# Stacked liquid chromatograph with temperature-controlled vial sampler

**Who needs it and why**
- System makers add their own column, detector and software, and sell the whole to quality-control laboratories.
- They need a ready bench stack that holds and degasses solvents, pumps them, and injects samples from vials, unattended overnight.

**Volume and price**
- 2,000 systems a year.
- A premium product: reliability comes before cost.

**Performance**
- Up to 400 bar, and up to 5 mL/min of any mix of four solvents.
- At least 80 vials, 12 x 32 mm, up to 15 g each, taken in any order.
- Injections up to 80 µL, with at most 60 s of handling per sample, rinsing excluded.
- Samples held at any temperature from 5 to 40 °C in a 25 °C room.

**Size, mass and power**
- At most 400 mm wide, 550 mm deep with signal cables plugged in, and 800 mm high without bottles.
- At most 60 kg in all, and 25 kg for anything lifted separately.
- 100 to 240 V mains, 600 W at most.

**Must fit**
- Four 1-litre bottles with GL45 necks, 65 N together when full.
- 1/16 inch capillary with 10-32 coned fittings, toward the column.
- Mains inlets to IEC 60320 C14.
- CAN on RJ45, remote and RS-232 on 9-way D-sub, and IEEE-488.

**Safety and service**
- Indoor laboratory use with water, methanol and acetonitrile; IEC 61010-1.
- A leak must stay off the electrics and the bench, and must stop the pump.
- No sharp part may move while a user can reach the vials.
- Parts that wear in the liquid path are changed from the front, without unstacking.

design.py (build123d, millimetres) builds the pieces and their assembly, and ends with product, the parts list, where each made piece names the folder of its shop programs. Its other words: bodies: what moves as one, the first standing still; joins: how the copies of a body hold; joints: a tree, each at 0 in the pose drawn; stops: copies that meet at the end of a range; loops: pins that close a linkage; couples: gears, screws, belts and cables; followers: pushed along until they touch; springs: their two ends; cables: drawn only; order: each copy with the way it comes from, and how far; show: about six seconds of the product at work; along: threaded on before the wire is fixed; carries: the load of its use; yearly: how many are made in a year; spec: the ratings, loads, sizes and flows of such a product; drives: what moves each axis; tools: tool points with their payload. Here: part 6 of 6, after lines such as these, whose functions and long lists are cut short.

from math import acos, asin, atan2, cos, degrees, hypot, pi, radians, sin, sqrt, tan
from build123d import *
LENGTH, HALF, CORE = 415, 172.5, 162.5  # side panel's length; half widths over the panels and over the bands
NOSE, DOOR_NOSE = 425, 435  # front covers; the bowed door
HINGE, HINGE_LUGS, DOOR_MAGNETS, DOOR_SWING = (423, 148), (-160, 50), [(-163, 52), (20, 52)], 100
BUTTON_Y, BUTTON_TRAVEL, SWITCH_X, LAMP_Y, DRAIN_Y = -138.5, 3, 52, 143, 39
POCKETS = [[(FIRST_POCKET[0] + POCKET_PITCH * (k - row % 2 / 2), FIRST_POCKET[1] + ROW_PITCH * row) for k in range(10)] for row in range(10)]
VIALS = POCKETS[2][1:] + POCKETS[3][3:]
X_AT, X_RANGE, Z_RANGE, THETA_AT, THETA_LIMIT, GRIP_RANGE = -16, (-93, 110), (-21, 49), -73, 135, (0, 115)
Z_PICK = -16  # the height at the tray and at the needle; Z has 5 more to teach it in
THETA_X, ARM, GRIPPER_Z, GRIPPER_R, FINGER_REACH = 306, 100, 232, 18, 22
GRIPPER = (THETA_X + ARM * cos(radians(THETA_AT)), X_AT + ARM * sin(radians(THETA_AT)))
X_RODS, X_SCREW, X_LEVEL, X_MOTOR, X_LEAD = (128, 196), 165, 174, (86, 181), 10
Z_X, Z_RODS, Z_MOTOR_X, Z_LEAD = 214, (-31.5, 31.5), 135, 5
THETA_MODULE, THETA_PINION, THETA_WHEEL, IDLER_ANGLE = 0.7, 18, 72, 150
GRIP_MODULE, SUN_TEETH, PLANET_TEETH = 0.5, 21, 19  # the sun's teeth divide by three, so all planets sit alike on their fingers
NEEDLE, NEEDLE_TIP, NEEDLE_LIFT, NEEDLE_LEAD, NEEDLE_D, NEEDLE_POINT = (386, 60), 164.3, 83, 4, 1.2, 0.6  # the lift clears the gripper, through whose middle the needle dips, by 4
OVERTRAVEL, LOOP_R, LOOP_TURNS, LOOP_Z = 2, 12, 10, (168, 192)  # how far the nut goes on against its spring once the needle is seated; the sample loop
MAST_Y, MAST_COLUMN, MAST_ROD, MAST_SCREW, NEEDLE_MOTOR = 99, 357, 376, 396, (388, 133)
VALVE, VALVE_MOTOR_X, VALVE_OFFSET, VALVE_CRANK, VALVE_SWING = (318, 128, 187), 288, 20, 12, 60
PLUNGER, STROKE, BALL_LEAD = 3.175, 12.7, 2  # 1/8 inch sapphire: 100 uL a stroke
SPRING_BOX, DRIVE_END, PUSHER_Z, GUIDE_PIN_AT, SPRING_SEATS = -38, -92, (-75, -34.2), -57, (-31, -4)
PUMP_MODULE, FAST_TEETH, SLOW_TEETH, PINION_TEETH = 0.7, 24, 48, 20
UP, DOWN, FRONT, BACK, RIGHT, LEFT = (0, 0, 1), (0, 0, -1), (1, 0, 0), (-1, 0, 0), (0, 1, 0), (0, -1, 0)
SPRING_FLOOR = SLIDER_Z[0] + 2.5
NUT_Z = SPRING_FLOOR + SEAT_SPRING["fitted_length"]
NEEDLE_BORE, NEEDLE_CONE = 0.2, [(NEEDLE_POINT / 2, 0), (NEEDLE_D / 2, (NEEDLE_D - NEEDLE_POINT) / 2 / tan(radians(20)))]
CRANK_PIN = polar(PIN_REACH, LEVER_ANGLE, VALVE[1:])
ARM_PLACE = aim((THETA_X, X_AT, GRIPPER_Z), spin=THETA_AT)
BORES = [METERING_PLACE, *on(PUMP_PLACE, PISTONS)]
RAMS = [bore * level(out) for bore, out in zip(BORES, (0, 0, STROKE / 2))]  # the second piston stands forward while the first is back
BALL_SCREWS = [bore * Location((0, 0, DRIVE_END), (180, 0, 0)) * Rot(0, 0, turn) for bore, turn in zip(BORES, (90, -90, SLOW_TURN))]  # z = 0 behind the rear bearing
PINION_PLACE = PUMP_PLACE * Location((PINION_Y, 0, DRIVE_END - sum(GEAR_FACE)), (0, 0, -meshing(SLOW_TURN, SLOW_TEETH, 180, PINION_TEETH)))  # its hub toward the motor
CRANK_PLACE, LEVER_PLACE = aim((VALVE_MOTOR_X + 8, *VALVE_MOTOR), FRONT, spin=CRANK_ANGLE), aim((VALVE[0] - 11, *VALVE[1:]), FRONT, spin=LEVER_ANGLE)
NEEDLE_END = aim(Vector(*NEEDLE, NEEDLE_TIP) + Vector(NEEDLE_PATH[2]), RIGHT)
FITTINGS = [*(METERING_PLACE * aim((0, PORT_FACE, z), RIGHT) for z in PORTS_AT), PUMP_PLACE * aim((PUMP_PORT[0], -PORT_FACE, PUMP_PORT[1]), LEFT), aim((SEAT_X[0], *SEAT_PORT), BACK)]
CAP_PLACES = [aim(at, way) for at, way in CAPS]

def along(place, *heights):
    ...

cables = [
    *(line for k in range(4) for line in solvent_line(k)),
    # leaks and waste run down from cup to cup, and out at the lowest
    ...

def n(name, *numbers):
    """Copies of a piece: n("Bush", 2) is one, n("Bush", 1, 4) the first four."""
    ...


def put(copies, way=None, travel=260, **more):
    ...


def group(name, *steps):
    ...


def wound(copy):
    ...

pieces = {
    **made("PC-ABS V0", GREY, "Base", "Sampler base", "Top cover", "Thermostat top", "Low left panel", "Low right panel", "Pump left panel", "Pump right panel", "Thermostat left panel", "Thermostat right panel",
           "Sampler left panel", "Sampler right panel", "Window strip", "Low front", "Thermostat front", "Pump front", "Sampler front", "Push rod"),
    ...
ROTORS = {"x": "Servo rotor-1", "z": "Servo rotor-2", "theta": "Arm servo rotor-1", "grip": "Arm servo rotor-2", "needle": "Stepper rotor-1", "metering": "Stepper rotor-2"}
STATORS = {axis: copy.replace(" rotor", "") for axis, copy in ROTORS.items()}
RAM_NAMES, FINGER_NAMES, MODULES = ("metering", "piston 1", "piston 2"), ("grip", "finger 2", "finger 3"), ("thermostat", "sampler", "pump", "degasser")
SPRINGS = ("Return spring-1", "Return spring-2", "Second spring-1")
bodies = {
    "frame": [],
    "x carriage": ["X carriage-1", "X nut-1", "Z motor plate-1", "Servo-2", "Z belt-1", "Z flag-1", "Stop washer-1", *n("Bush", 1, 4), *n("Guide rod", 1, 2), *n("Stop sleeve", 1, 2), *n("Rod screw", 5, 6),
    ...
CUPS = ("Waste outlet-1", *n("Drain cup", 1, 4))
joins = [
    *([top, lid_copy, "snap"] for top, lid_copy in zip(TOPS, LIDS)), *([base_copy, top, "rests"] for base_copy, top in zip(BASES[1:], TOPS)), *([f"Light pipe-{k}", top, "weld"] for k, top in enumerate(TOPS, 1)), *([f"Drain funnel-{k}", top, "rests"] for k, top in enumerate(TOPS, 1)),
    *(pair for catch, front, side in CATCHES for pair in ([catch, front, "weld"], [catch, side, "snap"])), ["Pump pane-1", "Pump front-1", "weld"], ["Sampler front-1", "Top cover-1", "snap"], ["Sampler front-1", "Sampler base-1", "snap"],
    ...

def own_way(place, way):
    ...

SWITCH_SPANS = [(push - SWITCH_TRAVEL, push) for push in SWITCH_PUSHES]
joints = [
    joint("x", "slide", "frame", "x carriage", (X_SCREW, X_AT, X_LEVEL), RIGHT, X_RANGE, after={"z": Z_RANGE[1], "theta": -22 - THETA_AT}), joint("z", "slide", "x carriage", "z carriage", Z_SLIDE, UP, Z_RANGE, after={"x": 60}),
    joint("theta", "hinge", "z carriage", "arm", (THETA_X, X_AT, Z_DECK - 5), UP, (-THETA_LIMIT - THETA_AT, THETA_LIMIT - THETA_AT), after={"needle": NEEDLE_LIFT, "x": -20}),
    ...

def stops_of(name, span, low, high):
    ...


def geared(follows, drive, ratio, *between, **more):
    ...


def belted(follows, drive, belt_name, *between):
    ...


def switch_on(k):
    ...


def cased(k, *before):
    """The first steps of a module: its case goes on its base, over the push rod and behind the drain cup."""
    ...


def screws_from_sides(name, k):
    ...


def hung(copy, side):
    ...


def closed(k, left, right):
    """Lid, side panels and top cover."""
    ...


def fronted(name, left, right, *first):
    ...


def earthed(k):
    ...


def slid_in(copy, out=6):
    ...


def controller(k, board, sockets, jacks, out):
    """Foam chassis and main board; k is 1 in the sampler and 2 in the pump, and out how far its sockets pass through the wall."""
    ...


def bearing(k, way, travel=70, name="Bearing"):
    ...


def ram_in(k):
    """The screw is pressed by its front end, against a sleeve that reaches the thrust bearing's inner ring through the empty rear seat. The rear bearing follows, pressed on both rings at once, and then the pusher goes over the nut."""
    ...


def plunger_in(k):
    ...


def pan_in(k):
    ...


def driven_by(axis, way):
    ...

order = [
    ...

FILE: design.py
    # The spindle is pressed by its flange while the arm is still open, against a sleeve that reaches the lower inner ring through the empty upper seat. The upper bearing follows, pressed on both rings at once.
    group("z deck", put("Z carriage-1"), put(["Bush-5", "Bush-7"], DOWN, 30), put(["Bush-6", "Bush-8"], UP, 30), bearing(1, DOWN, name="Theta bearing"), put("@arm shell", DOWN, 120), bearing(2, UP, name="Theta bearing"),
          put(n("Home sensor", 2, 3), UP, 20), put(["Z screw-1", "Z nut-1"], DOWN, 100), put("Large pulley-2", DOWN, 60), put("Theta wheel-1", UP, 40), put("Circlip-1", UP, 40), put("Theta idler-1", UP, 40), put("Idler pin-1", UP, 40)),
    # The gripper is built upward in its open cup: each planet's lug goes against its closed stop, and then the sun is dropped between them.
    group("z carriage", put("Gripper cup-1"), put(n("Finger", 1, 3), DOWN, 30), put(n("Planet", 1, 3), UP, 20), put(n("Finger cap", 1, 3), DOWN, 20), put("Sun wheel-1", UP, 40), put("Arm cover-1", UP, 40), wound("Arm belt-1"),
          put("@drive shaft", UP, 40), put("@z deck", UP, 120), put("Arm cover screw-1", DOWN, 30), put(n("Cup screw", 1, 3), DOWN, 50),
          wound("Z belt-1"), driven_by("theta", DOWN), driven_by("grip", DOWN), put(n("Arm motor screw", 1, 8), UP, 40),
          put(["Small pulley-3", "Small pulley-4", "Small pulley-7"], UP, 40), put("E-clip-6", own_way(ARM_PLACE, BACK), 40), wound("Theta belt-1"), wound("Grip belt-1")),
    # The Z screw is pressed by its top end, against a sleeve that reaches the upper inner ring through the empty lower seat. The lower bearing follows, pressed on both rings at once.
    group("x carriage", put("X carriage-1"), put(["Bush-1", "Bush-3"], LEFT, 30), put(["Bush-2", "Bush-4"], RIGHT, 30), bearing(2, UP), put(n("Guide rod", 1, 2), UP, 60), put(n("Stop sleeve", 1, 2), UP, 160),
          put("@z carriage", UP, 190), bearing(1, DOWN), put("E-clip-2", BACK, 120), put(["Z flag-1", "Stop washer-1"], UP, 20), put(n("Rod screw", 5, 6), UP, 20),
          group("z motor", put("Z motor plate-1"), driven_by("z", UP), put(n("Motor screw", 5, 8), DOWN, 30), put("Small pulley-2", DOWN, 30)), put(n("Spacer", 1, 4), UP, 140), put("@z motor", UP, 140), put(n("Spacer screw", 1, 4), UP, 150),
          put(n("X rod", 1, 2), LEFT, 220)),
    group("transport", put("Transport frame-1"), put(n("Standoff", 9, 12), LEFT, 20), put("Home sensor-1", UP, 60), put("@x carriage", UP, 160), put(n("Rod screw", 1, 2), LEFT, 20), put(n("Rod screw", 3, 4), RIGHT, 20),
          put(["X screw-1", "X nut-1"], RIGHT, 320), bearing(1, LEFT, 30, "Flanged bearing"), bearing(2, RIGHT, 30, "Flanged bearing"), put("E-clip-1", BACK, 80), put("Large pulley-1", RIGHT, 30), put("E-clip-3", BACK, 120),
          driven_by("x", LEFT), put(n("Motor screw", 1, 4), RIGHT, 30), put("Small pulley-1", RIGHT, 30), wound("X belt-1"), put("Transport board-1", RIGHT, 30), put(n("Board screw", 9, 12), RIGHT, 30)),
    group("metering drive", put("Metering housing-1"), *ram_in(1), put("Home sensor-6", UP, 20), put("Metering spring box-1", FRONT, 60), *plunger_in(1),
          group("metering head", put("Metering head-1"), put("Piston seal-1", BACK, 20), put(n("Fitting", 1, 2), UP, 20)), put("@metering head", FRONT, 40), put(n("Metering bolt", 1, 2), FRONT, 90)),
    group("needle drive", put("Mast foot-1"), bearing(3, UP), put("Guide rod-3", UP, 30), put("Mast column-1", UP, 30), put("Column screw-1", DOWN, 30), put(n("Home sensor", 4, 5), RIGHT, 30),
          group("needle arm", put("Needle arm-1"), put("Bush-9", DOWN, 30), put("Bush-10", UP, 30), put("Needle spring-1", UP, 60), put(["Needle screw-1", "Needle nut-1"], UP, 100), put("Nut pin-1", RIGHT, 20)), put("@needle arm", UP, 180),
          group("mast plate", put("Mast plate-1"), bearing(4, DOWN), driven_by("needle", DOWN), put(n("Mast screw", 1, 4), UP, 30)), put("@mast plate", UP, 90), put(n("Plate screw", 1, 2), UP, 30), put(["Small pulley-5", "Large pulley-3"], UP, 30), put("E-clip-4", BACK, 60), wound("Needle belt-1")),
    group("valve", put("Valve bracket-1"), put(["Injection valve-1", "Valve rotor-1"], FRONT, 40), put(n("Unit screw", 1, 2), BACK, 30)),
    group("valve motor", put("Valve motor bracket-1"), put(["Stepper-3", "Stepper rotor-3"], BACK, 40), put(n("Motor screw", 13, 16), FRONT, 30), put("Valve crank-1", FRONT, 30), put("Crank pin-1", FRONT, 20), put("Set screw-2", own_way(CRANK_PLACE, FRONT), 30)),
    group("seat", put("Needle seat-1"), put("Seat seal-1", UP, 20), put("Fitting-4", BACK, 20)),
    group("sampling unit", put("Sampling bed-1"), driven_by("metering", FRONT), put(n("Motor screw", 9, 12), BACK, 30), put("Sampler leak pan-1", UP, 60), put(["Pan screw-1", "Leak sensor-1"], UP, 60), put("@seat", UP, 60), put(n("Seat screw", 1, 2), UP, 60),
          put("@valve", UP, 70), put(n("Bracket screw", 1, 2), UP, 70), put("Valve lever-1", BACK, 100), put("Set screw-1", own_way(LEVER_PLACE, BACK), 6), *(put([f"Microswitch-{k}", f"Switch plunger-{k}"], BACK, 100) for k in (1, 2)), put(n("Switch screw", 1, 4), BACK, 100),
          put("@valve motor", BACK, 90), put(n("Bracket screw", 3, 4), UP, 90), put("@metering drive", path=[[16, 0, 0], [0, 0, 80]]), put(n("Unit screw", 3, 4), BACK, 30),
          put("Spacer ring-1", BACK, 30), put(["Small pulley-6", "Large pulley-4"], BACK, 30), put("E-clip-5", UP, 40), wound("Metering belt-1"), put("@needle drive", FRONT, 80), put(n("Mast foot screw", 1, 2), DOWN, 30),
          group("needle", put("Needle-1"), put("Needle union-1", RIGHT, 10)), put("@needle", path=[[0, 0, 4], [0, -80, 0]]), put("Needle clamp-1", LEFT, 20), put(n("Clamp screw", 1, 2), LEFT, 20)),
    group("vials", put("Vial tray-1"), put(n("Vial", 1, len(VIALS)), UP, 40), put(n("Septum", 1, len(VIALS)), UP, 10), put(n("Vial cap", 1, len(VIALS)), UP, 15)),
    group("sampler side", put("Window strip-1"), put("Side window-1", UP, 30), put("Sampler left panel-1", BACK, 220)),
    group("sampler", *cased(2, put(n("Standoff", 13, 16), RIGHT, 20), put(n("Locating pin", 1, 6), DOWN, 20), put("Hall sensor-3", FRONT, 20)), put("Sampling board-1", LEFT, 30), put(n("Board screw", 13, 16), LEFT, 30), slid_in("Supply-1", 4.5), put(n("Supply screw", 2, 3), BACK, 20), *earthed(2), put("Fan-1", UP),
          put("@sampling unit", path=[[0, 0, 8], [220, 0, 0]]), put(n("Frame screw", 5, 7), UP), put("Tray base-1", UP), put(n("Tray screw", 1, 4), UP), put("@vials", UP), put("@transport", UP), put(n("Frame screw", 1, 4), UP),
          *controller(1, "Sampler board-1", [*n("Socket DE9", 1, 2), "Socket DA15-2", "Bus socket-1", *n("CAN socket", 1, 2)], n("Jack post", 1, 4) + n("Jack post", 13, 14), 7),
          *closed(2, "@sampler side", "Sampler right panel-1"), put(n("Cover screw", 3, 4), LEFT, 30),
          group("sampler front", put("Sampler front-1"), put([*n("Hall sensor", 1, 2), "Cover magnet-1"], BACK, 20), group("door", put("Door-1"), put(n("Door magnet", 1, 2), BACK, 40)), put("@door", FRONT, 50), put("Hinge rod-1", LEFT, 250)),
          put("@sampler front", FRONT, 60)),
    group("pump drive", put("Pump housing-1"), *ram_in(2), *ram_in(3), put("Fast gear-1", BACK, 30), put("Set screw-3", own_way(BALL_SCREWS[1], FRONT), 30), put("Slow gear-1", BACK, 30), put("Set screw-4", own_way(BALL_SCREWS[2], FRONT), 30),
          group("pump motor", put("Pump motor plate-1"), put(["Pump motor-1", "Pump motor rotor-1"], BACK, 40), put(n("Pump motor screw", 1, 4), FRONT, 30), put("Pump pinion-1", FRONT, 30), put("Set screw-5", own_way(PINION_PLACE, FRONT), 30)),
          put(n("Pump spacer", 1, 3), BACK, 30), put("@pump motor", BACK, 40), put(n("Pump spacer screw", 1, 3), BACK, 110)),
    group("pump head", put("Pump head-1"), put(n("Piston seal", 2, 3), BACK, 20), put(["Inlet valve-1", "Fitting-3"], DOWN, 20), put("Outlet valve-1", UP, 20), put("Purge valve-1", FRONT, 20)),
    group("pump panel", put("Pump panel-1"), put(n("Grommet", 1, 2), FRONT, 20), put(["Proportioning valve-1", "Damper-1"], BACK, 40), put(n("Valve screw", 1, 4), FRONT, 30)),
    group("pump", *cased(3, put(n("Rubber mount", 1, 4), UP), put(n("Mount screw", 1, 4), DOWN, 20)), slid_in("Supply-2", 4.5), put(n("Supply screw", 4, 5), BACK, 20), *earthed(3), put("Fan-2", UP), put("@pump drive", UP), put(n("Pump foot screw", 1, 4), UP),
          *controller(2, "Pump board-1", [*n("Socket DE9", 3, 4), "Analog socket-1", "Bus socket-2", *n("CAN socket", 3, 4)], n("Jack post", 5, 8), 16),
          put("@pump panel", path=[[50, 0, 0], [0, 0, 8], [100, 0, 0]]), *screws_from_sides("Panel screw", 2), *pan_in(1),
          put("Pump spring box-1", FRONT, 130), *plunger_in(2), *plunger_in(3), put("@pump head", FRONT, 90), put(n("Pump bolt", 1, 2), FRONT, 130), *closed(3, "Pump left panel-1", "Pump right panel-1"),
          *fronted("pump", "Large catch-3", "Large catch-4", put("Pump front-1"), put("Pump pane-1", BACK, 30))),
    group("chamber", put("Vacuum chamber-1"), put(n("Union", 1, 8), FRONT, 20), put("Union-9", BACK, 20), put(n("Membrane", 1, 4), path=[[-8, 0, 0], [0, 0, -50]]), put("Chamber floor-1", DOWN, 20)),
    group("degasser", *cased(4, put(n("Standoff", 5, 8), DOWN, 20)), slid_in("Degasser supply-1", 4.5), put(n("Supply screw", 6, 7), BACK, 20), *earthed(4), put("Degasser board-1", UP), put(n("Board screw", 5, 8), UP), slid_in("Socket DE9-5"), put(n("Jack post", 9, 10), BACK, 20),
          put("@chamber", UP), put(["Vacuum pump-1", "Vacuum valve-1"], UP), put(n("Chamber screw", 1, 2) + n("Floor screw", 1, 4), UP),
          group("degasser panel", put("Degasser panel-1"), put(n("Grommet", 3, 4), FRONT, 20)), put("@degasser panel", path=[[22, 0, 0], [0, 0, 90]]), *screws_from_sides("Panel screw", 3),
          *pan_in(2), *closed(4, "Degasser left panel-1", "Degasser right panel-1"), *fronted("degasser", "Small catch-1", "Small catch-2", put("Low front-1"))),
    group("cabinet", put("Base-3"), put(CUPS[4], UP, 30), hung("Low left panel-1", -1), hung("Low right panel-1", 1), put("Tub-1", UP, 90), put(n("Tub screw", 1, 2), DOWN, 20), *fronted("cabinet", "Small catch-3", "Small catch-4", put("Low front-2"))),
    put("@thermostat"), *(put(f"@{name}", UP, 40) for name in (*MODULES[1:], "cabinet")),
    *(step for k in (4, 3, 2, 1) for step in (group(f"bottle head {k}", put(f"Bottle cap-{k}"), put(f"Cap insert-{k}", own_way(CAP_PLACES[k - 1], DOWN), 40), put(f"Inlet filter-{k}", own_way(CAP_PLACES[k - 1], DOWN), 40)), put(f"@bottle head {k}", UP, 100))),
    put(["Yellow marker-1", "Blue marker-1", "Green marker-1"], FRONT, 30),
]

SHOW_VIAL = POCKETS[3][8]
SHOW_SWING = -degrees(acos((SHOW_VIAL[0] - THETA_X) / ARM))
NEEDLE_SWING = degrees(acos((NEEDLE[0] - THETA_X) / ARM))

product = {
    "name": "Stacked HPLC system with thermostatted vial autosampler",
    "yearly": 2000,
    "pieces": pieces,
    "bodies": bodies,
    "joins": joins,
    "joints": joints,
    "stops": [
        *stops_of("x", X_RANGE, ["X carriage-1", "Transport frame-1"], ["X carriage-1", "Transport frame-1"]), *stops_of("z", Z_RANGE, ["Z carriage-1", "Stop sleeve-1"], ["Bush-6", "Z flag-1"]),
        *stops_of("needle", (0, NEEDLE_LIFT), ["Needle-1", "Seat seal-1"], ["Needle arm-1", "Mast plate-1"]), *stops_of("needle nut", (-OVERTRAVEL, OVERTRAVEL), *[["Nut pin-1", "Needle arm-1"]] * 2),
        *stops_of("grip", GRIP_RANGE, *[["Planet-1", "Gripper cup-1"]] * 2),
        *(stop for k, (name, unit, span) in enumerate(zip(RAM_NAMES, ("Metering", "Pump", "Pump"), ((0, STROKE), (0, STROKE), (-STROKE / 2, 0))), 1) for stop in stops_of(name, span, *[[f"Guide pin-{k}", f"{unit} housing-1"]] * 2)),
        *(stop for k, span in enumerate(SWITCH_SPANS, 1) for stop in stops_of(f"switch {k}", span, *[[f"Switch plunger-{k}", f"Microswitch-{k}"]] * 2)),
        *stops_of("door", (0, DOOR_SWING), ["Door-1", "Sampler front-1"], ["Door-1", "Sampler front-1"]),
        *(stop for k, name in enumerate(MODULES, 1) for stop in stops_of(f"{name} button", (0, BUTTON_TRAVEL), switch_on(k), switch_on(k))),
    ],

    "loops": [{"between": ["valve", "valve crank"], "type": "slot", "at": [VALVE[0] - 8, *CRANK_PIN], "axis": FRONT, "along": own_way(LEVER_PLACE, FRONT)}],
    "followers": [{"joint": f"switch {k}", "between": [f"Switch plunger-{k}", "Valve lever-1"], "toward": 1} for k in (1, 2)],
    "couples": [
        geared("x screw", "x", -360 / X_LEAD, "X screw-1", "X nut-1", unit=True), belted("x rotor", "x screw", "X", "Small pulley-1", "Large pulley-1"),
        geared("z screw", "z", -360 / Z_LEAD, "Z screw-1", "Z nut-1", unit=True), belted("z rotor", "z screw", "Z", "Small pulley-2", "Large pulley-2"),
        geared("idler", "theta", -THETA_WHEEL / THETA_PINION, "Theta idler-1", "Theta wheel-1"), belted("theta rotor", "idler", "Theta", "Small pulley-3", "Theta idler-1"),
        geared("sun", "grip", -PLANET_TEETH / SUN_TEETH, "Sun wheel-1", "Planet-1"), *(geared(f"finger {k}", "sun", -SUN_TEETH / PLANET_TEETH, f"Planet-{k}", "Sun wheel-1") for k in (2, 3)),
        belted("drive shaft", "sun", "Arm", "Small pulley-8", "Sun wheel-1"), belted("grip rotor", "drive shaft", "Grip", "Small pulley-4", "Small pulley-7"),
        geared("needle screw", "needle", -360 / NEEDLE_LEAD, "Needle screw-1", "Needle nut-1", unit=True), belted("needle rotor", "needle screw", "Needle", "Small pulley-5", "Large pulley-3"),
        geared("metering screw", "metering", -360 / BALL_LEAD, "Ball screw-1", "Ball nut-1", unit=True), belted("metering rotor", "metering screw", "Metering", "Small pulley-6", "Large pulley-4"),
        geared("piston 1 screw", "piston 1", -360 / BALL_LEAD, "Ball screw-2", "Ball nut-2", unit=True), geared("piston 2 screw", "piston 1 screw", -FAST_TEETH / SLOW_TEETH, "Slow gear-1", "Fast gear-1"),
        geared("piston 2", "piston 2 screw", -BALL_LEAD / 360, "Ball nut-3", "Ball screw-3", unit=True), geared("pump rotor", "piston 2 screw", -SLOW_TEETH / PINION_TEETH, "Pump pinion-1", "Slow gear-1"),
    ],
    "springs": [*({"copy": copy, "from": ["frame", *along(bore, SPRING_SEATS[1])], "to": [name, *along(ram, SPRING_SEATS[0])]} for copy, name, bore, ram in zip(SPRINGS, RAM_NAMES, BORES, RAMS)),
                {"copy": "Needle spring-1", "from": ["needle", [MAST_SCREW, MAST_Y, SPRING_FLOOR]], "to": ["needle nut", [MAST_SCREW, MAST_Y, NUT_Z]]}],
    "drives": [
        *({"joint": axis, "by": [STATORS[axis], ROTORS[axis]], "rated": rated, "peak": peak, "speed": speed, "brake": False, **({"with": "theta"} if axis == "grip" else {})}
          for axis, rated, peak, speed in (("x", 70, 110, 100), ("z", 120, 180, 50), ("theta", 0.5, 0.7, 90), ("grip", 0.07, 0.1, 180), ("needle", 150, 300, 40), ("metering", 600, 1200, 2))),
        {"joint": "valve", "by": ["Stepper-3", "Stepper rotor-3"], "rated": 0.8, "peak": 1, "speed": 240, "brake": False},
        {"joint": "piston 1", "by": ["Pump motor-1", "Pump motor rotor-1"], "rated": 700, "peak": 1500, "speed": 42, "brake": False},
    ],
    "tools": [{"on": "Gripper cup-1", "at": [*GRIPPER, GRIPPER_Z - FINGER_REACH], "payload_kg": 0.015}],
    "cables": cables,
    "order": order,
    "show": [
        {"move": {"x": SHOW_VIAL[1] - ARM * sin(radians(SHOW_SWING)) - X_AT, "theta": SHOW_SWING - THETA_AT, "grip": 62, "valve": VALVE_SWING, "metering": STROKE, "piston 1": STROKE, "needle nut": OVERTRAVEL}, "seconds": 1},
        {"move": {"z": Z_PICK, "needle": NEEDLE_LIFT, "piston 1": 0}, "seconds": 1}, {"move": {"grip": 52.5}, "seconds": 0.3}, {"move": {"z": 30, "piston 1": STROKE}, "seconds": 0.7},
        {"move": {"x": NEEDLE[1] - ARM * sin(radians(NEEDLE_SWING)) - X_AT - 40, "theta": NEEDLE_SWING - THETA_AT, "z": 0, "piston 1": 0}, "seconds": 1.2},
        {"move": {"z": Z_PICK}, "seconds": 0.3}, {"move": {"x": NEEDLE[1] - ARM * sin(radians(NEEDLE_SWING)) - X_AT}, "seconds": 0.4}, {"move": {"needle": 8, "piston 1": STROKE}, "seconds": 0.8}, {"move": {"metering": 0}, "seconds": 0.5},
        {"move": {"needle": NEEDLE_LIFT, "piston 1": 0}, "seconds": 0.7}, {"move": {"x": -15}, "seconds": 0.5}, {"move": {"z": 10}, "seconds": 0.4}, {"move": {"x": 0, "theta": 0, "z": 0}, "seconds": 0.9}, {"move": {"needle": 0, "grip": 0}, "seconds": 0.7},
        {"move": {"needle nut": 0}, "seconds": 0.1}, {"move": {"valve": 0}, "seconds": 0.3},
    ],
    "carries": [{"on": ["Tub-1"], "newtons": 65}],  # four full litre bottles
    "spec": {
        "size": [DOOR_NOSE, 2 * HALF, None], "grams": 54000,
        "volts": 230, "watts": 600, "hot": {copy: 60 for copy in n("Peltier element", 1, 4)},  # their hot faces; the cold ones run near 0 C
        "flows": [{"of": "solvent", "bar": 400, "in": along(NEEDLE_END, 2)[0], "out": along(FITTINGS[3], 3)[0], "open": {"needle": 0}, "bore": NEEDLE_BORE},
                  {"of": "solvent", "bar": 400, "in": along(FITTINGS[0], 3)[0], "out": along(FITTINGS[1], 3)[0], "bore": NEEDLE_BORE}],
        "loads": [{"in": copy, "bar": 400} for copy in ("Pump head-1", "Metering head-1", "Needle seat-1")],
    },
}
